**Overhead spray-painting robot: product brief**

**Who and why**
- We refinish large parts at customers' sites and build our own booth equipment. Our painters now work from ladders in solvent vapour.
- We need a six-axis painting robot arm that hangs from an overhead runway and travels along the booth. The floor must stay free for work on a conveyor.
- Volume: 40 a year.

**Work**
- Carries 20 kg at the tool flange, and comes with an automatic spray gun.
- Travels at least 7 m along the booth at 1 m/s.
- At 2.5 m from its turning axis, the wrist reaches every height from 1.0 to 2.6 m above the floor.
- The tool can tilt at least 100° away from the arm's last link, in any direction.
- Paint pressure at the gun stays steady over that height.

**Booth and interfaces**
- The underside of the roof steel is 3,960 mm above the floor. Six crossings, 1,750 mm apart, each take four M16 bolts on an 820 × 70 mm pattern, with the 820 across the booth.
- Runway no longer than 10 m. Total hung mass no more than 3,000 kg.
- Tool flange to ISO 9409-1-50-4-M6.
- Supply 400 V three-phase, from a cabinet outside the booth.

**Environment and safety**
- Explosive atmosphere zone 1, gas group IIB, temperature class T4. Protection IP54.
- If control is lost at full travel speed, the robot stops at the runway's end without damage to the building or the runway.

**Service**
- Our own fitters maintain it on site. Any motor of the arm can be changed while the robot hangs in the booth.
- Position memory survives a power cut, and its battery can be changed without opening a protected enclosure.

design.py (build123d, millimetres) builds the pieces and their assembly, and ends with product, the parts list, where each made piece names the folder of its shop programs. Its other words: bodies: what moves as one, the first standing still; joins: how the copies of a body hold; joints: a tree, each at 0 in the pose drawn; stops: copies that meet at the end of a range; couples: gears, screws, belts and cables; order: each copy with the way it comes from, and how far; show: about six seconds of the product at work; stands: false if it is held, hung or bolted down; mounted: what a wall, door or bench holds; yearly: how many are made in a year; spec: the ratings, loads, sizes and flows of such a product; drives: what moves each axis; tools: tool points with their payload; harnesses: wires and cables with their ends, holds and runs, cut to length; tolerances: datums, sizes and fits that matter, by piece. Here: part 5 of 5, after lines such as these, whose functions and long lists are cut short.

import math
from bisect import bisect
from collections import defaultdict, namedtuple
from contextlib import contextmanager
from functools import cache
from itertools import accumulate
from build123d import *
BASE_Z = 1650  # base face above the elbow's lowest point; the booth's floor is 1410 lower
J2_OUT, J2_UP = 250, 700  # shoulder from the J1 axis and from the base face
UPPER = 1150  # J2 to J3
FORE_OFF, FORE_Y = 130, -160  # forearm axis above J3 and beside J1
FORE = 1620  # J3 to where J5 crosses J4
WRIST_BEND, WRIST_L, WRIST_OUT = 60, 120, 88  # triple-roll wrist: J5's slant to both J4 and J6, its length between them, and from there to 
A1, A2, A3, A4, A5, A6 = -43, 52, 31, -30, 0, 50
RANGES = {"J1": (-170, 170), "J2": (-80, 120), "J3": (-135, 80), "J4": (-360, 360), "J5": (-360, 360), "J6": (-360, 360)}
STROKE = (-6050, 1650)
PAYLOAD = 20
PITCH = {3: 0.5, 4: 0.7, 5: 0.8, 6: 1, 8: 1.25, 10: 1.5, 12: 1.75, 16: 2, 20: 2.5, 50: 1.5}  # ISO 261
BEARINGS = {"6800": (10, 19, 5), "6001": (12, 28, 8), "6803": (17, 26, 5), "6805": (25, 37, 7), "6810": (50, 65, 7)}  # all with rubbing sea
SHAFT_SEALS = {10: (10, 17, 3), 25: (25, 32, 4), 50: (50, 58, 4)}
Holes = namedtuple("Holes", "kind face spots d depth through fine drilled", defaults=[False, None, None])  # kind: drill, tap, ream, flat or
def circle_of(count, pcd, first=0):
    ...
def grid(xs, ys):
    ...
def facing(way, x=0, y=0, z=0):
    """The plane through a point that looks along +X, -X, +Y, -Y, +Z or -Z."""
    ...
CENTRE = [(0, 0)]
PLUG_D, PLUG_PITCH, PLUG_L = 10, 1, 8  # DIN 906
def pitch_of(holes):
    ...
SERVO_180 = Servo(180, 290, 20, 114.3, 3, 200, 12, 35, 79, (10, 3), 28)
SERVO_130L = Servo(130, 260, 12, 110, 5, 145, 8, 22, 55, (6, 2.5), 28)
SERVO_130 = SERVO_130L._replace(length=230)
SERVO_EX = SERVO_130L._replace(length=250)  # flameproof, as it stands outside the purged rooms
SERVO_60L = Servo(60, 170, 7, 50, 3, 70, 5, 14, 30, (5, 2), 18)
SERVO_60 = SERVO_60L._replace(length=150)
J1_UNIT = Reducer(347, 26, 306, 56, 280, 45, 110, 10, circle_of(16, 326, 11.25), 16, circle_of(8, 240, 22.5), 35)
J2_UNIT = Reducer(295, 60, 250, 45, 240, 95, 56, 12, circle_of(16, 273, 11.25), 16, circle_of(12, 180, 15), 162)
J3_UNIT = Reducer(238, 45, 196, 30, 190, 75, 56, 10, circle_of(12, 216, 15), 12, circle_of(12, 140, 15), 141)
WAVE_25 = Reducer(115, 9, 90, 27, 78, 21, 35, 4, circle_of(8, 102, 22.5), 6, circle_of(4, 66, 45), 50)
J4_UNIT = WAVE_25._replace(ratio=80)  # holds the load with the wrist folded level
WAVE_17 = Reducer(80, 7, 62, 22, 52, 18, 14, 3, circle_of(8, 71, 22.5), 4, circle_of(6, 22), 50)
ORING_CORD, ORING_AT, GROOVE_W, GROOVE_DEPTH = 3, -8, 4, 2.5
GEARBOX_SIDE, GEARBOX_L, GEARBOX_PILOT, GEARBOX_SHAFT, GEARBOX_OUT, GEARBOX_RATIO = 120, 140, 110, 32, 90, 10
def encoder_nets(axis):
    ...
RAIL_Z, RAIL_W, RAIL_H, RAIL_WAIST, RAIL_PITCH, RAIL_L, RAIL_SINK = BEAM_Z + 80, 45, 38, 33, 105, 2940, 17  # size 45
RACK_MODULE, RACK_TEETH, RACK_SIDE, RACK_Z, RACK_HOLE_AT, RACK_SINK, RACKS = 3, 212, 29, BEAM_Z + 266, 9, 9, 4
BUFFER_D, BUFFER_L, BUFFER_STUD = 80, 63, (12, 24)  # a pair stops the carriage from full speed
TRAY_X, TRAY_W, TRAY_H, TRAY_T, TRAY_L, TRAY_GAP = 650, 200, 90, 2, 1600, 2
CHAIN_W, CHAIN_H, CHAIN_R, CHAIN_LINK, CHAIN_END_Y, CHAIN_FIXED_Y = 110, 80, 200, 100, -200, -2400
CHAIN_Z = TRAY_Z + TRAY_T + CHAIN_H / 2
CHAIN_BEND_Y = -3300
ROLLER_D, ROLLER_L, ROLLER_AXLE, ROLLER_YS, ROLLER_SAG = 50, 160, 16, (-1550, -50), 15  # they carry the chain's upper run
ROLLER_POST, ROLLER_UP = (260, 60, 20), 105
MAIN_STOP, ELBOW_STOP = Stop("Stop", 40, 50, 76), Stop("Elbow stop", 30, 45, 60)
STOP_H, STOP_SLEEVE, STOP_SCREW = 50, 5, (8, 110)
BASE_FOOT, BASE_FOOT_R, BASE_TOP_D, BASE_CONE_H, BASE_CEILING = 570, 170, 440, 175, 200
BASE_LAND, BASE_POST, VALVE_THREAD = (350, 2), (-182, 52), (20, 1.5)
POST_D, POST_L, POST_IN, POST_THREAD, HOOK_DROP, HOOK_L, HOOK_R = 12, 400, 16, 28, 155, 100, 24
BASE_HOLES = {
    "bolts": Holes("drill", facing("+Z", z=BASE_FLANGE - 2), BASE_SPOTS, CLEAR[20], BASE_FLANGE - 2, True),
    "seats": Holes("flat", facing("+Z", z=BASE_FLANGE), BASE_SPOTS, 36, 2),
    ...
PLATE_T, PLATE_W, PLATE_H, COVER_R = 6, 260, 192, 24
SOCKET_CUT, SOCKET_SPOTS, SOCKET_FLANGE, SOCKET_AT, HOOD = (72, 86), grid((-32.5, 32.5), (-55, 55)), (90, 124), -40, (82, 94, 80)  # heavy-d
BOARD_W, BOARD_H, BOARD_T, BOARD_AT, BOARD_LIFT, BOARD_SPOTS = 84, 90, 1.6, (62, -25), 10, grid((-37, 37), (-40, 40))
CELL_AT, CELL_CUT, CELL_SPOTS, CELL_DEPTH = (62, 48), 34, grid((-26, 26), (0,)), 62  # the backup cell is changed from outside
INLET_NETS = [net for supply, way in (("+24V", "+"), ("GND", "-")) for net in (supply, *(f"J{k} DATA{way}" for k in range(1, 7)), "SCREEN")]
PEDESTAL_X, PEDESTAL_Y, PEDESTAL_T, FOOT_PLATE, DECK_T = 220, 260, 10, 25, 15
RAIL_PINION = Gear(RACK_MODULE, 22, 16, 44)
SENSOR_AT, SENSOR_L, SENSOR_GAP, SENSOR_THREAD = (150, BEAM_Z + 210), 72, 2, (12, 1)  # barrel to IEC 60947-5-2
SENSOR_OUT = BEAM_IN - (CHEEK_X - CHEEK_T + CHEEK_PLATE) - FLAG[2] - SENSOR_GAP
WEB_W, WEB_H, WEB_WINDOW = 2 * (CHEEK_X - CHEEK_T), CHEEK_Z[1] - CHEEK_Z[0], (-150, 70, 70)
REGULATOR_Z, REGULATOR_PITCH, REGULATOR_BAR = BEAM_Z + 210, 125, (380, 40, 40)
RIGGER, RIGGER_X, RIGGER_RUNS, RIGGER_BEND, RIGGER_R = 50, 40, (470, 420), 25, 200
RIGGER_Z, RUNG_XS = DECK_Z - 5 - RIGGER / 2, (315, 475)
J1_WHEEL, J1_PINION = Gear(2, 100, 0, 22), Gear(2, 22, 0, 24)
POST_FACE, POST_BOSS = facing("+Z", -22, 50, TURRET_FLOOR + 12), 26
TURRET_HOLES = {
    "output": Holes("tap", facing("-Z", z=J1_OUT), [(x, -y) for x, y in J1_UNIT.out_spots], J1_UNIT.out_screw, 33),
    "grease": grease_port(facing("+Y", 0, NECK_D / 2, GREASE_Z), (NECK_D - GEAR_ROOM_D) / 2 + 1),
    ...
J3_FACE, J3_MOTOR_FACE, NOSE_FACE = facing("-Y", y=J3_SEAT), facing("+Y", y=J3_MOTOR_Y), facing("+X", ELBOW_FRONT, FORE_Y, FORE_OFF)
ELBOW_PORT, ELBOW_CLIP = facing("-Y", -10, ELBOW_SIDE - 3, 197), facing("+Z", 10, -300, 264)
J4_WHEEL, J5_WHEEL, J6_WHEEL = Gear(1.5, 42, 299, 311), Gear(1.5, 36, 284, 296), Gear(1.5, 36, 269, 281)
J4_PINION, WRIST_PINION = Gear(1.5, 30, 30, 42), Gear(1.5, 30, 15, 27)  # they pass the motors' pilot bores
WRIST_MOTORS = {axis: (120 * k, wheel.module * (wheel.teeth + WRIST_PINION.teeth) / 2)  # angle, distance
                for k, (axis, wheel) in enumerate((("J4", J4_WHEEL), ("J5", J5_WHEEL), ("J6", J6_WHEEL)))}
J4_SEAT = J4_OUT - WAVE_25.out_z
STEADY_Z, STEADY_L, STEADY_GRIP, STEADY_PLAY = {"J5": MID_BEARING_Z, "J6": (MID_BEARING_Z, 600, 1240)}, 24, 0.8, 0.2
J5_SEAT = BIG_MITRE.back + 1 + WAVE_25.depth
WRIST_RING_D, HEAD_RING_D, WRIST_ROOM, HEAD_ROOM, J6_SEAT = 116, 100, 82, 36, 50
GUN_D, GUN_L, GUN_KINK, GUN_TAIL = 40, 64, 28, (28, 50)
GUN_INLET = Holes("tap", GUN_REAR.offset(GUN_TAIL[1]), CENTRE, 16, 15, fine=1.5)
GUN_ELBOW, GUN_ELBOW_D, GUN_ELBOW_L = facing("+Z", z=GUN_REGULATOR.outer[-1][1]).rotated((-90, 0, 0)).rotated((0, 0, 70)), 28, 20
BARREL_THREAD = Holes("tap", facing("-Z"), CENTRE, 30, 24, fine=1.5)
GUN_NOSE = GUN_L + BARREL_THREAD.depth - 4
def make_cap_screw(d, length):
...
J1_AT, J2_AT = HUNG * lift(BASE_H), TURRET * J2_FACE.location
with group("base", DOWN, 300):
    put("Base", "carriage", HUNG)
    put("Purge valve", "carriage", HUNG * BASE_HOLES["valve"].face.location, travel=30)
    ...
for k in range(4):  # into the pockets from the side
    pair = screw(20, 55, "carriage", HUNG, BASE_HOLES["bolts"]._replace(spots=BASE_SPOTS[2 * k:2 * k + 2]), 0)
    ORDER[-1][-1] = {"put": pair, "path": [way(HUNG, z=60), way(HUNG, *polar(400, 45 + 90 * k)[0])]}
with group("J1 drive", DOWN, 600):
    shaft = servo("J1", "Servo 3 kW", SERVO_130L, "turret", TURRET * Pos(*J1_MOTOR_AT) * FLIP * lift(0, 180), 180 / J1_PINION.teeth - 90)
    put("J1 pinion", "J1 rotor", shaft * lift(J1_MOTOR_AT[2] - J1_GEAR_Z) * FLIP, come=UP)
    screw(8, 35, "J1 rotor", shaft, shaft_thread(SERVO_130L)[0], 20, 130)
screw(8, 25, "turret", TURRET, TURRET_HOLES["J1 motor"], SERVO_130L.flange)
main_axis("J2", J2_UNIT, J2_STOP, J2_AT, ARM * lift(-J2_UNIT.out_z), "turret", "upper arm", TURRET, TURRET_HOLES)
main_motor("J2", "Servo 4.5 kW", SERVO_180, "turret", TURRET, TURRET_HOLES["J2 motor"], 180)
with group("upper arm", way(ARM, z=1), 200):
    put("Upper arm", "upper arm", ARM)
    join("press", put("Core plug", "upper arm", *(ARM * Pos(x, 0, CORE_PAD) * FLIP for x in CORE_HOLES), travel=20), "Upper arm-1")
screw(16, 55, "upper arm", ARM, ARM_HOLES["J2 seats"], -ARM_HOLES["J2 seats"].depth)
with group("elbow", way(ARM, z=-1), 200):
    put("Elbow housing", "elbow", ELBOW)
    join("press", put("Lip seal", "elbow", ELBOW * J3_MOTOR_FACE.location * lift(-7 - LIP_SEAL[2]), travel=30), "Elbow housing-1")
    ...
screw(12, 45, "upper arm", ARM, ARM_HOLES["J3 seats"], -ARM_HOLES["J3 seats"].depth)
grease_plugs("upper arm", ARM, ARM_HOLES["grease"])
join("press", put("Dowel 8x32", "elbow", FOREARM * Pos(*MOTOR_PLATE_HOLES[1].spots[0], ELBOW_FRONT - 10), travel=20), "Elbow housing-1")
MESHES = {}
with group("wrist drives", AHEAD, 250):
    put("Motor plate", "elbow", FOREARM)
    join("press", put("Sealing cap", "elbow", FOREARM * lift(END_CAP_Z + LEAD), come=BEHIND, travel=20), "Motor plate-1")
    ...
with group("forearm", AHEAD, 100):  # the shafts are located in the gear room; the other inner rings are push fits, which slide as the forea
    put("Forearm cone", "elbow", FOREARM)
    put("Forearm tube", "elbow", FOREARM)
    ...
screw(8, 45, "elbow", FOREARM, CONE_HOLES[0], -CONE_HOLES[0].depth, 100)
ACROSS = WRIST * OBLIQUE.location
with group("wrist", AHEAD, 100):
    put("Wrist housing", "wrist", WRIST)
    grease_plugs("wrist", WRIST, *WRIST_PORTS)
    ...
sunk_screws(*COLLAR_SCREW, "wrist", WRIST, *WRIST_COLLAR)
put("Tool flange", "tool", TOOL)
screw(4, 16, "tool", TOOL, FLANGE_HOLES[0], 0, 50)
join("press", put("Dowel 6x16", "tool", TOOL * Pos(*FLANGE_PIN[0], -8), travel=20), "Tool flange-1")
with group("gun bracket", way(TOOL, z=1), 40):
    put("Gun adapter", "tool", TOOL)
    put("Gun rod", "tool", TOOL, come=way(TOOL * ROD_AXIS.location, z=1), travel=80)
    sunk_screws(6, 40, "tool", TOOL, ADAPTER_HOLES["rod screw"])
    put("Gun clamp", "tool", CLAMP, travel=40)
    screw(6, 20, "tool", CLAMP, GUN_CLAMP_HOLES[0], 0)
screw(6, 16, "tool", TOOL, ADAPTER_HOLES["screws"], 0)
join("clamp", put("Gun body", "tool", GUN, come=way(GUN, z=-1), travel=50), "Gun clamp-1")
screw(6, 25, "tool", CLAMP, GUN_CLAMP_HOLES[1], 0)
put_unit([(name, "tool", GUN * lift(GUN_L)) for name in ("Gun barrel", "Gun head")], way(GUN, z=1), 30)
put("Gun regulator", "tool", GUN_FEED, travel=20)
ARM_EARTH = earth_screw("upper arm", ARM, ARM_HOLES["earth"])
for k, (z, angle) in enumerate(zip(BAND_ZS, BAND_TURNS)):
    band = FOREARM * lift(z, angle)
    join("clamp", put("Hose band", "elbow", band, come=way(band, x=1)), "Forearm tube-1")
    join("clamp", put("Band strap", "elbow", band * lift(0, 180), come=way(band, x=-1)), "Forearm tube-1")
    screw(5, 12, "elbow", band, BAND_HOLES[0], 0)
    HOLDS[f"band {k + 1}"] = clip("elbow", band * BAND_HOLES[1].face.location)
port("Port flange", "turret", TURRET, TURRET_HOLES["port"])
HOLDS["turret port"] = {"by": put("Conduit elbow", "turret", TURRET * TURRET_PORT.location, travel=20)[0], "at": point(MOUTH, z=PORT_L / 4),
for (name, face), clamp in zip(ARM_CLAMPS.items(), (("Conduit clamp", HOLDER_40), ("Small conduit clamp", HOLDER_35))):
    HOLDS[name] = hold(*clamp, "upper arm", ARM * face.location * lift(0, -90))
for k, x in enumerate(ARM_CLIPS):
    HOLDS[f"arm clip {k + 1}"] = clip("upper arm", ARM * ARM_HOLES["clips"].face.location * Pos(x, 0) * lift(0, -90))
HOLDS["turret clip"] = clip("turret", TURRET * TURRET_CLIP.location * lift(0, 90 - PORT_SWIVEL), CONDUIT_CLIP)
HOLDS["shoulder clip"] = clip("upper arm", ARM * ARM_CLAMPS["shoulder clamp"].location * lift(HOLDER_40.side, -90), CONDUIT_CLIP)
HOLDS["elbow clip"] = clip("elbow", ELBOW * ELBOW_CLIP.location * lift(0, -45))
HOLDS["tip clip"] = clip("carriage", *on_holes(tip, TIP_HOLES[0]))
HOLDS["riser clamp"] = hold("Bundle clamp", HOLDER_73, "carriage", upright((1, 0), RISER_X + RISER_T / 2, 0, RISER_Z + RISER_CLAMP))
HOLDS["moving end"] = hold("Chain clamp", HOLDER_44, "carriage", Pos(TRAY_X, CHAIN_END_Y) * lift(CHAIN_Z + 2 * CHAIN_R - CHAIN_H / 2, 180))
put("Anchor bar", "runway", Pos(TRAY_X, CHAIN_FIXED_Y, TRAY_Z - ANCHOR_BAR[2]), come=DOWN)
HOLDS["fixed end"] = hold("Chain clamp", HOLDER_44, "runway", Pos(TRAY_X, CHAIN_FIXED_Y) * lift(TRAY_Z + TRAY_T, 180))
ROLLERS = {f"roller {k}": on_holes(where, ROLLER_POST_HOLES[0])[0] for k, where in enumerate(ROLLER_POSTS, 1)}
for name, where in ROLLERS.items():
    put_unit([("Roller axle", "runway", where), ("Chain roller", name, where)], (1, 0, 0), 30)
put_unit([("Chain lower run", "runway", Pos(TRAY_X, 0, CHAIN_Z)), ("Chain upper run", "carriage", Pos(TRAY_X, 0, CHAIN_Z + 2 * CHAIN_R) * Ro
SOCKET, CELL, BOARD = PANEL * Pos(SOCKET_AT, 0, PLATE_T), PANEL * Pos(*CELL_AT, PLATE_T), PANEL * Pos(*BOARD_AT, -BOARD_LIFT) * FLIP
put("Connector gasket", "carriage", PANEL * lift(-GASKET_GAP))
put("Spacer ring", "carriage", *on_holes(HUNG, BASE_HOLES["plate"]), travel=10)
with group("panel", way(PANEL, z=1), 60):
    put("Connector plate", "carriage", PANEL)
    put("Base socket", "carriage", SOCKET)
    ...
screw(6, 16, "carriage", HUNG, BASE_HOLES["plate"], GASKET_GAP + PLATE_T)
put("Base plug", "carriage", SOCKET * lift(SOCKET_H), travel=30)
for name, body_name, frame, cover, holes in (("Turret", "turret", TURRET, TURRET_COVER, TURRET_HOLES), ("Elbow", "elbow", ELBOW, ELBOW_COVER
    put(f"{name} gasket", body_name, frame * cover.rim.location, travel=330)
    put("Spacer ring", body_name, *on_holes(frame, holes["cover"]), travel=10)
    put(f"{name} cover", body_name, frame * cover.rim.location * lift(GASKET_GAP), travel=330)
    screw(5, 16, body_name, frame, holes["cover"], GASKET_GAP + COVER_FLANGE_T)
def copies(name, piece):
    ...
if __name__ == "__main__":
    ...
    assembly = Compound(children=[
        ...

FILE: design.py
        *copies("Screw M8x45", make_cap_screw(8, 45)),  # Screw M8x45
        *copies("Screw M8x110", make_cap_screw(8, 110)),  # Screw M8x110
        *copies("Screw M8x120", make_cap_screw(8, 120)),  # Screw M8x120
        *copies("Screw M10x30", make_cap_screw(10, 30)),  # Screw M10x30
        *copies("Screw M10x45", make_cap_screw(10, 45)),  # Screw M10x45
        *copies("Screw M10x55", make_cap_screw(10, 55)),  # Screw M10x55
        *copies("Screw M10x65", make_cap_screw(10, 65)),  # Screw M10x65
        *copies("Screw M12x35", make_cap_screw(12, 35)),  # Screw M12x35
        *copies("Screw M12x40", make_cap_screw(12, 40)),  # Screw M12x40
        *copies("Screw M12x45", make_cap_screw(12, 45)),  # Screw M12x45
        *copies("Screw M12x80", make_cap_screw(12, 80)),  # Screw M12x80
        *copies("Screw M16x55", make_cap_screw(16, 55)),  # Screw M16x55
        *copies("Screw M16x90", make_cap_screw(16, 90)),  # Screw M16x90
        *copies("Screw M16x130", make_cap_screw(16, 130)),  # Screw M16x130
        *copies("Screw M20x55", make_cap_screw(20, 55)),  # Screw M20x55
    ])


# ================================================================ Product

GREEN, BLACK, GREY = "#4f9a2c paint", "#141416 paint", "#6d7074 paint"
S355, IRON, A356, WROUGHT, GEAR_STEEL = "structural steel S355", "ductile iron", "aluminium A356", "aluminium 6061-T6", "case-hardening steel 16MnCr5"
MADE = {
    (S355, GREEN): ["Beam", "Beam cap", "Rail pad", "Rack pad", "Overtravel flag", "Bracket pad", "Tray bracket", "Long brace", "Short brace", "End stop", "End pad", "Earth boss",
                    "Roller post", "Outrigger arm", "Outrigger rung", "Outrigger plate", "Riser", "Chain arm", "Connector plate"],
    (S355, GREY): ["Cross tie"],
    (S355, BLACK): ["Foot plate", "Pedestal end", "Pedestal side", "Deck plate", "Carriage web", "Carriage cheek", "Catch block", "Drive plate"],
    (S355, "zinc steel"): ["Anchor bar"],
    (S355, "blackened steel"): ["Stop post", "Elbow stop post"],
    (S355, "bright steel"): ["J4 tube", "J4 collar", "J4 socket", "J5 tube", "J5 nose"],
    ("stainless steel 304", "stainless steel"): ["Block shim", "Wrist shim", "Gun rod"],
    ("galvanised steel DX51D", "zinc steel"): ["Chain tray", "Anchor tray"],
    (IRON, GREEN): ["Base", "Turret", "Upper arm"],
    (A356, GREEN): ["Elbow housing", "Forearm cone"],
    (A356, BLACK): ["Turret cover", "Elbow cover", "Wrist housing", "Wrist head", "Gun adapter"],
    (WROUGHT, GREEN): ["Motor plate", "Forearm tube", "Forearm end"],
    (WROUGHT, "black anodised aluminium"): ["Wrist ring", "Head ring", "Gun clamp"],
    (WROUGHT, "aluminium"): ["Cable tube", "Bearing carrier"],
    (GEAR_STEEL, "bright steel"): ["Rail pinion", "J1 wheel", "J1 pinion", "J4 pinion", "Wrist pinion", "J4 gear", "J5 gear", "J6 gear"],
    ("alloy steel 42CrMo4", "bright steel"): ["Cross shaft"],
    ("alloy steel 42CrMo4", "ground steel"): ["J6 shaft"],  # bar that is sold ground to h6
    ("alloy steel 42CrMo4", "blackened steel"): ["Tool flange", "Tie post", "Tie hook"],
    ("foam", "black rubber"): ["Turret gasket", "Elbow gasket", "Connector gasket"],  # closed-cell NBR
    ("FR4", "green"): ["Encoder board"]}
PIECES = {name: {"folder": name.lower().replace(" ", "_"), "material": material, "finish": finish} for (material, finish), names in MADE.items() for name in names}


def threads(groups):
    return [{"male": False, "d": h.d, "pitch": pitch_of(h), "from": point(h.face.location, x, y), "to": point(h.face.location, x, y, -h.depth)}
            for h in groups if h.kind == "tap" for x, y in h.spots]


def stud(d, z0, z1, fine=None):
    return [{"male": True, "d": d, "pitch": fine or PITCH[d], "from": [0, 0, z0], "to": [0, 0, z1]}]


def buy(sold_as, *parts):
    """Each part of a bought unit: name, material, finish, grams and its threads."""
    for name, material, finish, grams, *tapped in parts:
        PIECES[name] = {"bought": sold_as, "material": material, "finish": finish, "grams": grams, **({"threads": tapped[0]} if tapped and tapped[0] else {})}


PIECES["Tie post"]["threads"] = PIECES["Tie hook"]["threads"] = stud(POST_D, POST_THREAD - POST_IN, -POST_IN)
PIECES["Base"]["threads"], PIECES["Turret"]["threads"] = threads(BASE_HOLES.values()), threads(TURRET_HOLES.values())
PIECES |= {f"Screw M{d}x{length}": {"bought": f"ISO4762 M{d}x{length}"} for d, length in SCREWS}
PIECES |= {f"Countersunk screw M{d}x{length}": {"bought": f"ISO10642 M{d}x{length}", "finish": "blackened steel"} for d, length in SUNK_SCREWS}
PIECES |= {f"Set screw {size}": {"bought": f"ISO4026 {size}"} for size in ("M4x5", "M4x8", "M6x6", "M8x10", "M8x20")}
PIECES |= {name: {"bought": f"ISO2338 {name.split()[1]}"} for name in ("Dowel 12x40", "Dowel 8x32", "Dowel 6x16")}
PIECES["Lock nut"] = {"bought": f"ISO4035 M{POST_D}"}
PIECES |= {f"Bearing {size} {ring}": {"bought": f"BEARING {size}"} for size in BEARINGS for ring in ("inner", "outer")}
STEEL = ("alloy steel", "bright steel")
buy("thin section bearing 50 x 65 x 7, radial, clearance C3, 6.1 kN", ("Bearing 6810 inner", "bearing steel", "bright steel", 20), ("Bearing 6810 outer", "bearing steel", "bright steel", 32))
for name, size, rating, case, rotor in (("Servo 4.5 kW", SERVO_180, "28 N m, 16 A", 18000, 6500), ("Servo 3 kW", SERVO_130L, "15 N m, 9 A", 10000, 3200), ("Servo 2 kW", SERVO_130, "10 N m, 6 A", 8500, 2700),
                                        ("Servo 600 W", SERVO_60L, "1.9 N m, 2 A", 1800, 500), ("Servo 400 W", SERVO_60, "1.3 N m, 1.4 A", 1500, 400)):
    buy(f"AC servo motor{name[5:]} 400 V, {rating}, to {3200 if size.side > 100 else 6000} rpm, frame {size.side}, with shaft seal, 24 V brake, absolute encoder and thermistor",
        (name, "aluminium", BLACK, case), (f"{name} shaft", *STEEL, rotor, threads(shaft_thread(size))))
buy("flameproof AC servo motor 2 kW 400 V, II 2G Ex db IIB T4, 10 N m, 6 A, to 3200 rpm, frame 130, with 24 V brake, absolute encoder, thermistor, terminal box and Ex d glands",
    ("Flameproof servo", "aluminium", BLACK, 12500), ("Flameproof servo shaft", *STEEL, 2700, threads(shaft_thread(SERVO_EX))))
buy("drawn cup needle bearing HK5025, 50 x 58 x 25", ("Needle bearing cup", "case-hardened sheet steel", "bright steel", 49.5), ("Needle bearing needles", "bearing steel", "bright steel", 40.5))
buy("hollow cycloidal reducer 200, 35 to 1, 1960 N m, with main bearings and seals", ("J1 reducer", "alloy steel", GREEN, 10000), ("J1 reducer output", *STEEL, 38000, threads(output_holes(J1_UNIT))),
    ("J1 reducer input", *STEEL, 7000, threads(CENTRE_GEAR_HOLES)))
buy("cycloidal reducer 380, 162 to 1, 3720 N m, with main bearings and seal", ("J2 reducer", "alloy steel", GREEN, 15000), ("J2 reducer output", "alloy steel", GREEN, 28000, threads(output_holes(J2_UNIT))),
    ("J2 input gear", *STEEL, 1200))
buy("cycloidal reducer 160, 141 to 1, 1600 N m, with main bearings and seal", ("J3 reducer", "alloy steel", GREEN, 8000), ("J3 reducer output", "alloy steel", GREEN, 13200, threads(output_holes(J3_UNIT))),
    ("J3 input gear", *STEEL, 1000))
for name, unit, mean in (("J4 reducer", J4_UNIT, 87), ("Wave reducer 25", WAVE_25, 55)):
    buy(f"strain wave reducer, hollow unit 25 with keyed input and crossed roller bearing, {unit.ratio} to 1, {mean} N m mean", (name, "alloy steel", "blackened steel", 1150),
        (f"{name} output", *STEEL, 750, threads(output_holes(unit))), (f"{name} input", *STEEL, 300))
buy("strain wave reducer, unit 17 with input shaft and crossed roller bearing, 50 to 1, 26 N m mean", ("Wave reducer 17", "alloy steel", "blackened steel", 450),
    ("Wave reducer 17 output", *STEEL, 340, threads(output_holes(WAVE_17))), ("Wave reducer 17 input", *STEEL, 110))
buy("planetary gearbox 120, 10 to 1, 200 N m", ("Rail gearbox", "alloy steel", "aluminium", 4300, threads(GEARBOX_HOLES)), ("Rail gearbox output", *STEEL, 2800), ("Rail gearbox input", *STEEL, 900))
buy("profile rail and carriage 45, flanged, 2940 long, 78 kN", ("Guide rail", "bearing steel", "ground steel", 30600), ("Guide block", "bearing steel", "ground steel", 2800, threads(BLOCK_HOLES)))
buy("gear rack module 3, matched set of four lengths 29 x 29 x 1998, hardened and ground", ("Rack", "alloy steel", "blackened steel", RACKS * 11500))
for bore in (25, 35):
    buy(f"angular mitre gear for shafts at {180 - WRIST_BEND} degrees, module 2, 32 teeth, hardened, bore {bore} with keyway", (f"Mitre gear bore {bore}", *STEEL, 360 - 6 * bore, threads(mitre_holes(bore))))
buy(f"angular mitre gear for shafts at {180 - WRIST_BEND} degrees, module 1.5, 20 teeth, hardened, bore 10", ("Small mitre gear", *STEEL, 24))
for bore, tube, grams in ((25, 40, 50), (10, 20, 16)):
    buy(f"drive shaft bush {bore} x {tube} x {STEADY_L}, oiled sintered bronze in a rubber jacket", (f"Steady bush {bore}", "rubber NBR", "black rubber", grams))
buy("slotted spring pin ISO 8752 3 x 16, heavy duty, 6.32 kN", ("Spring pin", "spring steel", "oiled spring steel", 0.5))
buy("slotted spring pin ISO 8752 3 x 6, heavy duty, 6.32 kN", ("Short spring pin", "spring steel", "oiled spring steel", 0.2))
PIECES["Spring pin"]["flexible"] = PIECES["Short spring pin"]["flexible"] = True
buy("outer ring shim 22 x 25.8 x 0.5", ("Bearing shim", "spring steel", "bright steel", 0.6))
buy("spacer ring 6.4 x 10 x 2", ("Spacer ring", "aluminium", "aluminium", 0.3))
buy("parallel key DIN 6885 A 5 x 5 x 12", ("Key", "steel", "bright steel", 2))
buy("rotary shaft seal 52 x 68 x 8, type A, FKM", ("Lip seal", "rubber FKM", "black rubber", 22))
PIECES |= {f"O-ring {name}": {"bought": f"ORING {bore - 2 * GROOVE_DEPTH:g}x{ORING_CORD}", "material": "rubber FKM"} for name, bore in ORINGS.items()}
for bore, od, width in SHAFT_SEALS.values():
    buy(f"narrow lip seal G {bore} x {od} x {width}, FKM", (f"Shaft seal {bore}", "rubber FKM", "black rubber", bore / 10))
buy("rubber-covered sealing cap 22 x 4", ("Sealing cap", "rubber NBR", "black rubber", 3))
buy("taper screw plug DIN906 M10x1, steel, hexagon socket 5", ("Grease plug", "steel", "zinc steel", 3.9, stud(PLUG_D, 0, -PLUG_L, PLUG_PITCH)))
for stop in (MAIN_STOP, ELBOW_STOP):
    buy(f"polyurethane sleeve {stop.d + 2 * STOP_SLEEVE} x {stop.d} x {STOP_H}, 95 Shore A", (f"{stop.name} sleeve", "polyurethane", "black plastic", stop.d))
buy("rubber crane buffer 80 x 63 with M12 stud, 400 J", ("Buffer", "rubber NR", "black rubber", 460, stud(BUFFER_STUD[0], 0, -BUFFER_STUD[1])))
buy("inductive proximity switch M12 x 1, NAMUR, II 1G Ex ia, 4 mm range, with lock nut and M12 socket", ("Proximity switch", "brass", "nickel", 30, stud(SENSOR_THREAD[0], 0, -30, SENSOR_THREAD[1])))
buy("energy chain 64 x 78 inside, R200, 4.6 m, with end clamps", ("Chain lower run", "PA6", "black plastic", 4400), ("Chain upper run", "PA6", "black plastic", 12600),
    ("Chain clamp", "PA6", "black plastic", 150))
buy("chain support roller 50 x 160 with ball bearings, on a stub axle M16", ("Roller axle", "steel", "zinc steel", 680, stud(ROLLER_AXLE, 0, -ROLLER_POST[2])), ("Chain roller", "aluminium", "aluminium", 650))
buy("split block clamp 35", ("Small conduit clamp", "PA6", "black plastic", 145))
buy("split block clamp 40 with M6 stacking insert", ("Conduit clamp", "PA6", "black plastic", 140, threads([STACKING_INSERT])))
buy("conduit clip 34 with M6 stud", ("Conduit clip", "PA6", "black plastic", 12, stud(6, 0, -8)))
buy("split block clamp 73", ("Bundle clamp", "PA6", "black plastic", 230))
buy("flanged conduit fitting 35, sealed", ("Conduit fitting", "PA6", "black plastic", 70))
buy("threaded flange M50 x 1.5, sealed", ("Port flange", "PA6", "black plastic", 40, threads([Holes("tap", facing("+Z", z=PORT_NECK), CENTRE, PORT_THREAD, PORT_NECK)])))
buy("swivelling conduit elbow 40, M50 x 1.5", ("Conduit elbow", "PA6", "black plastic", 90, stud(PORT_THREAD, PORT_NECK, 0)))
buy("hinged hose clip 19 with M6 stud", ("Hose clip", "steel", BLACK, 25, stud(6, 0, -8)))
buy("two-screw pipe clamp 115 with M6 nut", ("Hose band", "steel", "#14303c paint", 110, threads(BAND_HOLES)), ("Band strap", "steel", "#14303c paint", 100, threads(STRAP_HOLES)))
for name, size in (("Bracket", "60 x 40"), ("Brace", "40 x 40"), ("Outrigger", "50 x 50")):
    buy(f"ribbed tube plug {size}", (f"{name} plug", "HDPE", "black plastic", 11))
buy("sealing plug 50", ("Core plug", "rubber NBR", "black rubber", 18))
buy("serrated lock washer DIN 6798 A 8.4", ("Earth lock washer", "spring steel", "zinc steel", 1))
buy("sintered air diffuser with M6 stud and swivelling push-in inlet 6", ("Purge diffuser", "brass", "nickel", 25, stud(6, 0, -9)))
buy("purge outlet valve M20 x 1.5 with spark arrestor, 10 mbar, with two overpressure switches and a flow switch, NAMUR, Ex ia",
    ("Purge valve", "aluminium", "#2c4a22 paint", 480, stud(VALVE_THREAD[0], 0, -16, VALVE_THREAD[1])))
buy("sealed panel battery holder with screw cap, leads and one lithium cell ER26500, 3.6 V", ("Cell holder", "PA6", "black plastic", 95))
buy("heavy-duty modular connector size 32 B with locking levers, 500 V", ("Base socket", "aluminium", "#3a3c3e paint", 650), ("Base plug", "aluminium", BLACK, 800))
buy("hexagon standoff M3 x 10, male and female", ("Standoff", "brass", "brass", 2, stud(3, 0, -PLATE_T) + threads([Holes("tap", facing("+Z", z=BOARD_LIFT), CENTRE, 3, 7)])))
buy("three-station air regulator manifold with gauges, paint way, 4 to 20 mA proportional valves and trigger valve, all II 2G Ex ia", ("Regulator block", "aluminium", "#55585c paint", 2600))
buy("gun manifold M16 x 1.5 with air-piloted paint regulator, air ways, quick exhaust, swivel elbow and earth terminal", ("Gun regulator", "stainless steel", "blackened steel", 260, stud(GUN_INLET.d, 0, -12, GUN_INLET.fine)))
buy("automatic air spray gun with angled body", ("Gun body", "stainless steel", "stainless steel", 600, threads([GUN_INLET]) + stud(BARREL_THREAD.d, GUN_L, GUN_NOSE, BARREL_THREAD.fine)))
buy("spray gun extension M30 x 1.5 with air cap, 330 long", ("Gun barrel", "acetal (POM)", "#15172a plastic", 500, threads([BARREL_THREAD])), ("Gun head", "acetal (POM)", "#d8d8d4 plastic", 200))


def hinge(name, on, moves, frame, axis, pose=None):
    return {"name": name, "type": "hinge", "on": on, "moves": moves, "at": point(frame), "axis": way(frame, *axis), **({} if pose is None else {"range": [end - pose for end in RANGES[name]]})}


def spins(name, on, frame):
    return hinge(name, on, name, frame, UP)


def couple(follows, drive, ratio, *between, unit=False):
    return {"follows": follows, "drive": drive, "ratio": ratio, "between": list(between), **({"unit": True} if unit else {})}


def drive(joint, rated, peak, speed, **more):
    return {"joint": joint, "by": list(MOTORS[joint][:2]), "rated": rated, "peak": peak, "speed": speed, "brake": True, **more}


PASS_REACH, PASS_START, PASS_STEP, PASSES = 2850, 1600, 975, 4
PASS_ENDS = ((1350, 55), (450, 65))  # height of the wrist, swing of J1


def heading(frame, direction):
    """The angle of a direction about a frame's z."""
    x, y, _ = way(frame.inverse(), *direction)
    return math.degrees(math.atan2(y, x))


def spraying(rail, height, swing):
    """Joint values that put the wrist at this height, with the gun level and aimed across the aisle."""
    out, down, fore = PASS_REACH - J2_OUT, BASE_Z - J2_UP - height, math.hypot(FORE, FORE_OFF)
    span = math.hypot(out, down)
    j2 = math.degrees(math.atan2(out, down) - math.acos((UPPER**2 + span**2 - fore**2) / (2 * UPPER * span)))
    j3 = 90 + math.degrees(math.atan2(FORE_OFF, FORE) - math.acos((UPPER**2 + fore**2 - span**2) / (2 * UPPER * fore)))
    j5 = -2 * math.degrees(math.asin(math.sin(math.radians(90 - j2 - j3) / 2) / math.sin(math.radians(WRIST_BEND))))  # J5 and J4 set J6 upright
    bent = links(-swing, j2, j3, 0, j5)
    j4 = heading(bent.forearm, UP) - heading(bent.forearm, way(bent.head, z=1))
    j6 = heading(links(-swing, j2, j3, j4, j5).head, (-1, 0, 0))
    turns = {axis: round(math.remainder(to - pose, 360)) for axis, to, pose in zip(ARM_AXES[1:], (j2, j3, j4, j5, j6), (A2, A3, A4, A5, A6))}
    return {"rail": rail, "J1": swing + A1, **turns}


# Supply, from the controller's cabinet outside the booth, through the track harness:
#   400 V three-phase, seven servo amplifiers: rail 6 A, J1 9 A, J2 16 A, J3 6 A, J4 2 A, J5 and J6 1.4 A; up to three times that at peak, but the rail's is limited to 13 A, which keeps its gearbox under 200 N m.
#   24 V 10 A: one output for each spring-applied brake (0.3 to 1 A), and 0.15 A for the encoder board, which makes the 5 V of the arm's encoders.
#   5 V 0.1 A for the rail's encoder, regulated at the motor by a sense pair. The encoders also send the windings' temperature.
#   Intrinsically safe barriers, on blue cables: overtravel switch, purge switches, trigger valve and the three proportional valves.
#   Stop buttons, doors, overtravel and either purge pressure switch shut the gun and cut amplifiers, brakes and encoder supply in two channels.
#   Each amplifier has its breaker, and each 24 V output and the 5 V rail its own fuse (2 A and 1 A).
#   Runway, carriage and upper arm have earth screws, and the gun's manifold a terminal; base, turret and elbow are earthed by the socket's and the motors' flanges,
#   and the covers through their screws and spacer rings. In the upper arm the wires lie in an insulating conduit.
# Purge air is piped to the elbow, and flows back past the motors, through conduit and cable tube, to the base's outlet valve.
# The arm gets power once the valve's flow switch has proved five changes of air, and loses it under 0.5 mbar.
# All gear rooms are sealed and two thirds full of fluid grease, NLGI 00.
PHASES = {"rail": (1.5, 6, 0.8), "J1": (1.5, 9, 0.8), "J2": (4, 16, 1), "J3": (1, 6, 0.8), "J4": (0.5, 2, 0.3), "J5": (0.5, 1.4, 0.3), "J6": (0.5, 1.4, 0.3)}  # mm2, A, brake A
ARM_AXES = list(RANGES)
ENCODER_COLOURS = ["red", "black", "green", "yellow", "orange", "grey"]


def power_cores(axis):
    """Net, mm2, colour and amps of a motor's phases, earth and brake."""
    size, amps, brake = PHASES[axis]
    return [*((f"{axis} {phase}", size, colour, amps) for phase, colour in zip("UVW", ("brown", "black", "grey"))), ("PE", size, "green-yellow", 0),
            (f"{axis} BRAKE+", 0.5, "red", brake), (f"{axis} BRAKE-", 0.5, "blue", brake)]


def base_pin(axis, k):
    return 6 * ARM_AXES.index(axis) + k + 1


def end_on(copy, by, mouth, **more):
    return {"on": copy, "by": by, "at": point(mouth), "out": way(mouth, z=1), "row": way(mouth, x=1), **more}


def motor_ends(*axes):
    """The wrist's motors are plugged before they go into the elbow."""
    ends = {}
    for axis in axes:
        copy, _, size, where = MOTORS[axis]
        power, encoder = (where * mouth.location for mouth in servo_sockets(size))
        more = {"keyed": f"coding ring {axis}", **({"after": copy} if axis in WRIST_MOTORS else {})}
        plugs = ("lead", "lead") if size is SERVO_EX else ("M23 6" if size.plug > 20 else "M12 power 6", "M12 8")
        ends[f"{axis} power"], ends[f"{axis} encoder"] = (end_on(copy, plug, mouth, **more) for plug, mouth in zip(plugs, (power, encoder)))
    return ends


def ring_on(copy, size, screw_seat, out):
    return {"on": copy, "by": f"ring M{size}", "at": point(screw_seat), "out": list(out), "row": way(screw_seat, z=1)}


def spot(frame, at, along, **held):
    """A cable tie on a copy, or a loose breakout that travels with a body."""
    return {"at": point(frame, *at), "along": way(frame, *along), **held}


def run(start, length, end, frame=WORLD, *points, **more):
    return {"via": [start, length, *(point(frame, *at) for at in points), end], **more}


def tails(start, **lengths):
    """Sleeved runs to each motor's power and encoder plug."""
    return [run(start, mm, f"{axis} {plug}", cover="sleeve") for axis, pair in lengths.items() for plug, mm in zip(("power", "encoder"), pair)]


def cable(kind, d, start, end, cores=(), first=1):
    """Cores are net, colour and amps; their pins count on from the first."""
    listed = [[net, str(first + k), str(first + k), colour, amps] for k, (net, colour, amps) in enumerate(cores)]
    return {"kind": kind, "d": d, "from": start, "to": end, **({"cores": listed} if listed else {})}


def motor_cores(*axes):
    return [(net, colour, amps) for axis in axes for net, _, colour, amps in power_cores(axis)]


def signal_cores(nets, amps=0.1):
    return [(net, ENCODER_COLOURS[k % 6], amps if net in ("+24V", "+5V", "GND") else 0.02) for k, net in enumerate(nets)]


def safe_cores(*circuits):
    """A pair for each intrinsically safe circuit."""
    colours = iter(("white", "brown", "green", "yellow", "grey", "pink", "blue", "red"))
    return [(circuit + pole, next(colours), 0.02) for circuit in circuits for pole in "+-"]


def from_cabinet(*cables):
    """Every core has a terminal of its own in the cabinet."""
    for terminal, core in enumerate((core for line in cables for core in line.get("cores", ())), 1):
        core[1] = str(terminal)
    return list(cables)


BASE_LEVEL = lift(BASE_Z)
SIGNAL_PIN = base_pin("J6", 6)
INSERT = SOCKET * lift(-8) * FLIP
INSERT_PINS = {str(k + 1): point(INSERT, x, y) for k, (x, y) in enumerate(grid(range(-28, 29, 7), range(-28, 18, 9))[:SIGNAL_PIN + len(INLET_NETS) - 1])}
RIGGER_SIDE, HOOD_MOUTH = PEDESTAL_Y + RIGGER, Pos(*point(SOCKET, z=SOCKET_H + HOOD[2]))


def under_regulators(x):
    return REGULATORS * facing("-Y", x, -REGULATOR_BAR[1] / 2, 26).location


TRACK = {
    "name": "Track",
    "ends": {"cabinet": {"by": "open", "at": [TRAY_X, CHAIN_FIXED_Y + 400, CHAIN_Z], "out": [0, -1, 0]},
             "base": end_on("Base socket-1", "heavy-duty 54", SOCKET * lift(SOCKET_H + HOOD[2]), drawn="Base plug-1", amps=20),
             "earth": ring_on("Pedestal side-1", 8, EARTH, (0, -1, 0)), "runway earth": ring_on("Earth boss-1", 8, RUNWAY_EARTH, (0, 1, 0)),
             "purge": end_on("Purge valve-1", "M12 8", HUNG * BASE_HOLES["valve"].face.location * PURGE_MOUTH.location),
             "switch": end_on("Proximity switch-1", "M12 4", SENSOR * lift(SENSOR_OUT - SENSOR_L) * FLIP),
             "supply": end_on("Regulator block-1", "fitting", under_regulators(-168), pitch=16),
             "valve": end_on("Regulator block-1", "M12 8", under_regulators(-62)), **motor_ends("rail")},
    "holds": {**{name: HOLDS[name] for name in ("fixed end", "moving end", "riser clamp")},
              "fork": spot(BASE_LEVEL, (HOLDS["riser clamp"]["at"][0], 0, 800), DOWN, body="carriage"),
              "outrigger": spot(WORLD, (440, RIGGER_SIDE + 14, RIGGER_Z), (-1, 0, 0), tie="Outrigger arm-1"),
              "outrigger root": spot(WORLD, (RIGGER_X + 30, RIGGER_SIDE + 4, RIGGER_Z), (-1, 0, 0), by="tape", on="Outrigger arm-1"),
              "pedestal corner": spot(WORLD, (30 - PEDESTAL_X, PEDESTAL_Y + 4, RIGGER_Z - 60), (-1, 0, -1), by="tape", on="Pedestal end-1"),
              "pedestal foot": spot(BASE_LEVEL, (12 - PEDESTAL_X, PEDESTAL_Y + 4, 130), DOWN, by="tape", on="Pedestal end-1"),
              "plug fork": spot(HOOD_MOUTH, (30, 0, 0), (-1, 0, 0), body="carriage"),
              "conduit end": spot(HOOD_MOUTH, (135, 0, -90), (-0.3, 0, 0.95), body="carriage"),
              "window": spot(WEBS[1], (*WEB_WINDOW[:2], 5), DOWN, body="carriage")},
    "runs": [run("cabinet", 405, "fixed end", cover="ties"), run("cabinet", 400, "runway earth", WORLD, (TRAY_X - 60, CHAIN_FIXED_Y + 270, CHAIN_Z + 80)),
             run("fixed end", round(CHAIN_FIXED_Y + CHAIN_END_Y - 2 * CHAIN_BEND_Y + math.pi * CHAIN_R), "moving end", chain=True),
             run("moving end", 760, "fork", BASE_LEVEL, (720, -10, 1020), (900, 20, 1060), (1030, 0, 980), cover="braid"), run("fork", 268, "riser clamp", cover="braid"),
             run("riser clamp", 1480, "conduit end", BASE_LEVEL, (1040, 0, -10), (1020, 0, -300), (960, -10, -460), (860, -20, -470), (780, -30, -350), cover="conduit 56"),
             run("fork", 1005, "outrigger", BASE_LEVEL, (1030, 140, 580), (860, 290, 430), cover="braid"),
             run("outrigger", 480, "supply", BASE_LEVEL, (240, 320, 445)), run("outrigger", 525, "valve", BASE_LEVEL, (120, 340, 480)),
             run("outrigger", 385, "outrigger root"), run("outrigger root", 290, "pedestal corner"), run("pedestal corner", 260, "pedestal foot"),
             run("pedestal foot", 330, "purge", BASE_LEVEL, (-290, 240, 45), (-335, 170, -5)),
             run("conduit end", 150, "plug fork", cover="sleeve"), run("plug fork", 30, "base", cover="sleeve"),
             run("plug fork", 490, "earth", BASE_LEVEL, (540, -40, -20), (440, -50, 60), (280, -70, 80)),
             run("outrigger", 435, "window", BASE_LEVEL, (290, 390, 480), (170, 350, 540), cover="braid"),
             run("window", 355, "rail power"), run("window", 400, "rail encoder"), run("window", 400, "switch")],
    "cables": from_cabinet(
        *(cable(f"6x{PHASES[axis][0]} screened chain cable", d, "cabinet", "base", motor_cores(axis), base_pin(axis, 0)) for axis, d in (("J1", 11), ("J2", 14.5), ("J3", 10))),
        cable("18x0.75 screened chain cable", 14, "cabinet", "base", motor_cores(*ARM_AXES[3:]), base_pin("J4", 0)),
        cable("16x0.34 screened chain cable, twisted pairs", 11, "cabinet", "base", signal_cores(INLET_NETS, 0.15), SIGNAL_PIN),
        cable("6x1.5 screened chain cable", 11, "cabinet", "rail power", motor_cores("rail")),
        cable("8x0.25 screened chain cable, twisted pairs", 7, "cabinet", "rail encoder", signal_cores([*encoder_nets("rail"), "SENSE+", "SENSE-"])),
        cable("2x0.34 blue chain cable", 4.5, "cabinet", "switch", safe_cores("OVERTRAVEL")),
        cable("6x0.25 blue chain cable", 5.5, "cabinet", "purge", safe_cores("PRESSURE A", "PRESSURE B", "PURGE FLOW")),
        cable("8x0.25 blue chain cable", 6, "cabinet", "valve", safe_cores("TRIGGER", "PAINT PILOT", "ATOMISING AIR", "FAN AIR")),
        cable("grey PU hose for purge air", 8, "cabinet", "base"), cable("grey PU hose for air", 10, "cabinet", "supply"), cable("white PTFE hose 8x6 for paint", 8, "cabinet", "supply")),
    "wires": [["PE", f"cabinet.{terminal}", f"{end}.1", "10 mm2 flex green-yellow"] for terminal, end in ((98, "runway earth"), (99, "earth"))]}
ARM_HARNESS = {
    "name": "Arm", "after": "Connector gasket-1",
    "ends": {"socket": end_on("Base socket-1", "ferrule", INSERT, pins=INSERT_PINS), "inlet": {"board": "Encoder board-1", "ref": "J7"},
             "purge inlet": end_on("Base socket-1", "fitting", INSERT * Pos(0, 32)),
             "purge outlet": end_on("Purge diffuser-1", "fitting", DIFFUSER * DIFFUSER_MOUTH.location, after="Purge diffuser-1"),
             **{f"{axis} outlet": {"board": "Encoder board-1", "ref": axis, "keyed": "marked with its axis"} for axis in ARM_AXES}, **motor_ends(*ARM_AXES)},

    "holds": {**{name: HOLDS[name] for name in ("turret port", "shoulder clamp", "elbow clamp", "elbow port")},
              "board fan": spot(HUNG, (-355, 45, 125), (0.9, -0.3, -0.3), body="carriage"),
              "base post": spot(HUNG, (BASE_POST[0] - HOOK_L + 50, BASE_POST[1] - 22, BASE_CEILING - HOOK_DROP), (1, 0, 0), tie="Tie hook-1") | {"after": "Tie hook-1"},
              "turret post": spot(TURRET * POST_FACE.location, (8, -21, POST_L - POST_IN - 12), UP, tie="Tie post-1"),  # J1's twist spreads over 600 mm of its axis
              "elbow fan": spot(ELBOW * ELBOW_PORT.location, (0, 0, -40), DOWN, body="elbow")},
    "runs": [run("socket", 185, "inlet", HUNG, (-375, 10, 110), cover="twisted"), run("socket", 245, "base post", cover="ties"), run("purge inlet", 260, "base post"),
             *(run(f"{axis} outlet", mm, "board fan") for axis, mm in zip(ARM_AXES, (85, 90, 85, 90, 95, 95))), run("board fan", 160, "base post"),
             run("base post", 970, "turret post", HUNG, (-100, 8, 45), (-28, 0, 75), (0, 0, 160), (0, 0, 340), cover="sleeve"),
             *tails("turret post", J1=(165, 150), J2=(255, 270)),
             run("turret post", 545, "turret port", TURRET, (-75, 10, 800), (-135, 0, 730), (-135, 0, 620), (-230, 0, 540), cover="ties"),
             run("turret port", 1340, "shoulder clamp", TURRET, (-300, -260, 460), (-260, -470, 410), (-120, -620, 420), (90, -640, 500), (250, -560, 620), cover="conduit 30"),
             run("shoulder clamp", 877, "elbow clamp", cover="conduit 26"),
             run("elbow clamp", 655, "elbow port", ELBOW, (-75, -630, 10), (-115, -630, 120), (-85, -560, 200), cover="conduit 26"),
             run("elbow port", 58, "elbow fan"), run("elbow fan", 115, "purge outlet"),
             *tails("elbow fan", J3=(265, 315), J4=(205, 175), J5=(170, 200), J6=(265, 270))],
    "wires": [*([net, f"socket.{base_pin(axis, k)}", f"{axis} power.{k + 1}", f"{size} mm2 flex 600 V {colour}", amps]
                for axis in ARM_AXES for k, (net, size, colour, amps) in enumerate(power_cores(axis))),
              *([net, f"socket.{SIGNAL_PIN + k}", f"inlet.{k + 1}", f"AWG24 {colour}", amps] for k, (net, colour, amps) in enumerate(signal_cores(INLET_NETS, 0.15)))],
    "cables": [*(cable("6x0.25 screened robot cable, twisted pairs", 6, f"{axis} outlet", f"{axis} encoder", signal_cores(encoder_nets(axis))) for axis in ARM_AXES),
               cable("grey PU hose for purge air", 6, "purge inlet", "purge outlet")]}
BACKUP_LEAD = {
    "name": "Backup cell", "after": "Encoder board-1",
    "ends": {"cell": end_on("Cell holder-1", "lead", CELL * lift(-CELL_DEPTH) * FLIP), "board": {"board": "Encoder board-1", "ref": "BT1"}},
    "runs": [run("cell", 70, "board", cover="twisted")],
    "wires": [[net, f"cell.{pin}", f"board.{pin}", f"AWG24 {colour}", 0.02] for pin, (net, colour) in enumerate((("CELL", "red"), ("GND", "black")), 1)]}
HOSE_CLIPS = ["tip clip", "turret clip", "shoulder clip", "arm clip 1", "arm clip 2", "arm clip 3", "elbow clip", "band 1", "band 2", "band 3"]
GUN_MOUTH = GUN_FEED * GUN_ELBOW.offset(GUN_ELBOW_L).location
GUN_PORTS = {str(k): point(GUN_MOUTH, x, y) for k, (x, y) in enumerate(circle_of(3, 16) + circle_of(3, 19, 60), 1)}
GUN_HOSES = {
    "name": "Gun hoses",
    "ends": {"regulators": end_on("Regulator block-1", "fitting", under_regulators(62), pitch=12), "gun": end_on("Gun regulator-1", "fitting", GUN_MOUTH, pins=GUN_PORTS),
             "carriage earth": ring_on("Outrigger plate-1", 8, TIP_EARTH, (-1, 0, 0)),
             "shoulder earth": ring_on("Upper arm-1", 8, ARM_EARTH[0], way(ARM, x=-1)), "elbow earth": ring_on("Upper arm-1", 8, ARM_EARTH[1], way(ARM, x=1))},
    "holds": {**{name: HOLDS[name] for name in HOSE_CLIPS},
              "outrigger": spot(WORLD, (390, PEDESTAL_Y + RIGGER / 2, RIGGER_Z - RIGGER / 2 - 9), (1, 0, 0), tie="Outrigger arm-1")},
    "runs": [run("regulators", 690, "outrigger", BASE_LEVEL, (-50, 290, 460), (100, 290, 380)), run("outrigger", 660, "tip clip", BASE_LEVEL, (600, 230, 370), (860, 120, 380)),
             run("tip clip", 1750, "turret clip", BASE_LEVEL, (930, -90, 240), (860, -90, -140), (650, -140, -415), (400, -130, -550)),
             run("turret clip", 1160, "shoulder clip", TURRET, (-230, -300, 500), (-180, -500, 470), (-20, -630, 490), (150, -650, 560), (280, -610, 680), cover="conduit 25"),
             run("shoulder clip", 150, "arm clip 1"), run("arm clip 1", 280, "arm clip 2"), run("arm clip 2", 280, "arm clip 3"),
             run("arm clip 3", 810, "elbow clip", ELBOW, (-40, -610, -40), (-110, -570, 130), (-80, -420, 260)),
             run("elbow clip", 605, "band 1", ELBOW, (270, -205, 280)), run("band 1", 365, "band 2"), run("band 2", 480, "band 3", FOREARM, (75, 0, 1150)),
             run("band 3", 1170, "gun", FOREARM, (70, -260, FORE - 90), (70, -440, FORE + 80), (30, -290, FORE + 250))],
    "cables": [cable(kind, d, "regulators", "gun") for kind, d in (("white PTFE hose 8x6 for paint", 8), ("grey PU hose for atomising air", 8), ("grey PU hose for fan air", 8),
                                                                   ("grey PU hose for the trigger", 4), ("grey PU hose for the paint regulator's pilot", 4))],
    "wires": [["PE", start, end, "4 mm2 flex green-yellow"] for start, end in (("carriage earth.1", "shoulder earth.1"), ("elbow earth.1", "gun.6"))]}
for stretch in GUN_HOSES["runs"]:
    stretch.setdefault("cover", "ties")
GUN_HOSES["runs"] += [run("carriage earth", 195, "tip clip", BASE_LEVEL, (805, 60, 450), (840, 70, 432)), run("arm clip 1", 90, "shoulder earth"), run("arm clip 3", 90, "elbow earth")]
HARNESSES = [TRACK, ARM_HARNESS, BACKUP_LEAD, GUN_HOSES]

product = {
    "name": "Inverted six-axis spray robot on an overhead rail",
    "yearly": 40,
    "pieces": PIECES,
    "bodies": dict(BODIES),
    "joins": JOINS,
    "joints": [
        {"name": "rail", "type": "slide", "on": "runway", "moves": "carriage", "at": [0, 0, RAIL_Z], "axis": [0, 1, 0], "range": list(STROKE)},
        hinge("J1", "carriage", "turret", J1_AT, UP, -A1),
        hinge("J2", "turret", "upper arm", J2_AT, DOWN, A2),
        hinge("J3", "upper arm", "elbow", ELBOW * J3_FACE.location, DOWN, A3),
        hinge("J4", "elbow", "wrist", FOREARM * lift(J4_SEAT), UP, A4),
        hinge("J5", "wrist", "head", ACROSS * lift(J5_SEAT), UP, A5),
        hinge("J6", "head", "tool", HEAD * lift(J6_SEAT), UP, A6),
        *(spins(name, "runway", where) for name, where in ROLLERS.items()),
        spins("rail pinion", "carriage", DRIVE),
        spins("J1 wheel", "turret", J1_AT),
        spins("J4 shaft", "elbow", FOREARM * lift(J4_WHEEL.z1)),
        spins("J5 shaft", "wrist", FOREARM * lift(J5_WHEEL.z1)),
        spins("J6 shaft", "wrist", FOREARM * lift(J6_WHEEL.z1)),
        spins("J5 input", "wrist", ACROSS * lift(J5_SEAT)),
        spins("cross shaft", "head", ACROSS * lift(J5_SEAT)),
        spins("J6 input", "head", HEAD * lift(J6_SEAT)),
        *(spins(f"{axis} rotor", on, MOTORS[axis][3]) for axis, on in zip(MOTORS, ("carriage", "turret", "turret", "elbow", "elbow", "elbow", "elbow")))],
    "stops": [{"joint": "rail", "at": STROKE[0], "between": ["Catch block-1", "Buffer-1"]}, {"joint": "rail", "at": STROKE[1], "between": ["Catch block-2", "Buffer-2"]}],
    # The wrist is coupled: the controller turns the J5 motor with J4 too, and the J6 motor with J4 and J5.
    "couples": [
        couple("rail pinion", "rail", 360 / (math.pi * RACK_MODULE * RAIL_PINION.teeth), "Rail pinion-1", "Rack-1"),
        couple("rail rotor", "rail pinion", GEARBOX_RATIO, "Rail gearbox input-1", "Rail gearbox output-1", unit=True),
        couple("J1 wheel", "J1", -J1_UNIT.ratio, "J1 reducer input-1", "J1 reducer output-1", unit=True),
        couple("J1 rotor", "J1 wheel", J1_WHEEL.teeth / J1_PINION.teeth, "J1 pinion-1", "J1 wheel-1"),
        couple("J2 rotor", "J2", -J2_UNIT.ratio, "J2 input gear-1", "J2 reducer output-1", unit=True),
        couple("J3 rotor", "J3", J3_UNIT.ratio, "J3 input gear-1", "J3 reducer output-1", unit=True),
        couple("J4 shaft", "J4", -J4_UNIT.ratio, "J4 reducer input-1", "J4 reducer output-1", unit=True),
        couple("J4 rotor", "J4 shaft", -J4_WHEEL.teeth / J4_PINION.teeth, MESHES["J4"], "J4 gear-1"),
        couple("J5 input", "J5", -WAVE_25.ratio, "Wave reducer 25 input-1", "Wave reducer 25 output-1", unit=True),
        couple("J5 shaft", "J5 input", 1, MESHES["J5 in"], MESHES["J5 out"]),
        couple("J5 rotor", "J5 shaft", -J5_WHEEL.teeth / WRIST_PINION.teeth, MESHES["J5"], "J5 gear-1"),
        couple("J6 input", "J6", -WAVE_17.ratio, "Wave reducer 17 input-1", "Wave reducer 17 output-1", unit=True),
        couple("cross shaft", "J6 input", 1, MESHES["cross out"], MESHES["J6 out"]),
        couple("J6 shaft", "cross shaft", 1, MESHES["J6 in"], MESHES["cross in"]),
        couple("J6 rotor", "J6 shaft", -J6_WHEEL.teeth / WRIST_PINION.teeth, MESHES["J6"], "J6 gear-1")],
    "drives": [drive("rail", 2700, 6000, 1000), drive("J1", 1750, 4900, 120), drive("J2", 3600, 9000, 110), drive("J3", 1120, 3200, 120),
               drive("J4", 87, 137, 225), drive("J5", 44, 98, 360, **{"with": "J4"}), drive("J6", 22, 34, 550, **{"with": "J5"})],
    "tools": [{"on": "Tool flange-1", "at": point(TOOL), "payload_kg": PAYLOAD}],
    "harnesses": HARNESSES,
    "order": ORDER[0],
    "show": [{"move": spraying(PASS_START, *PASS_ENDS[0]), "seconds": 1.6},
             *({"move": spraying(PASS_START - k * PASS_STEP, *PASS_ENDS[k % 2]), "seconds": 1} for k in range(1, PASSES + 1)),
             {"move": dict.fromkeys(RANGES, 0), "seconds": 1}],
    "tolerances": {"together": [["Motor plate", "Elbow housing"]]},
    "stands": False,
    "mounted": [f"Cross tie-{k + 1}" for k in range(len(PLACES["Cross tie"]))],
    "spec": {"grams": 2450000, "volts": 400, "ip": 54},
}
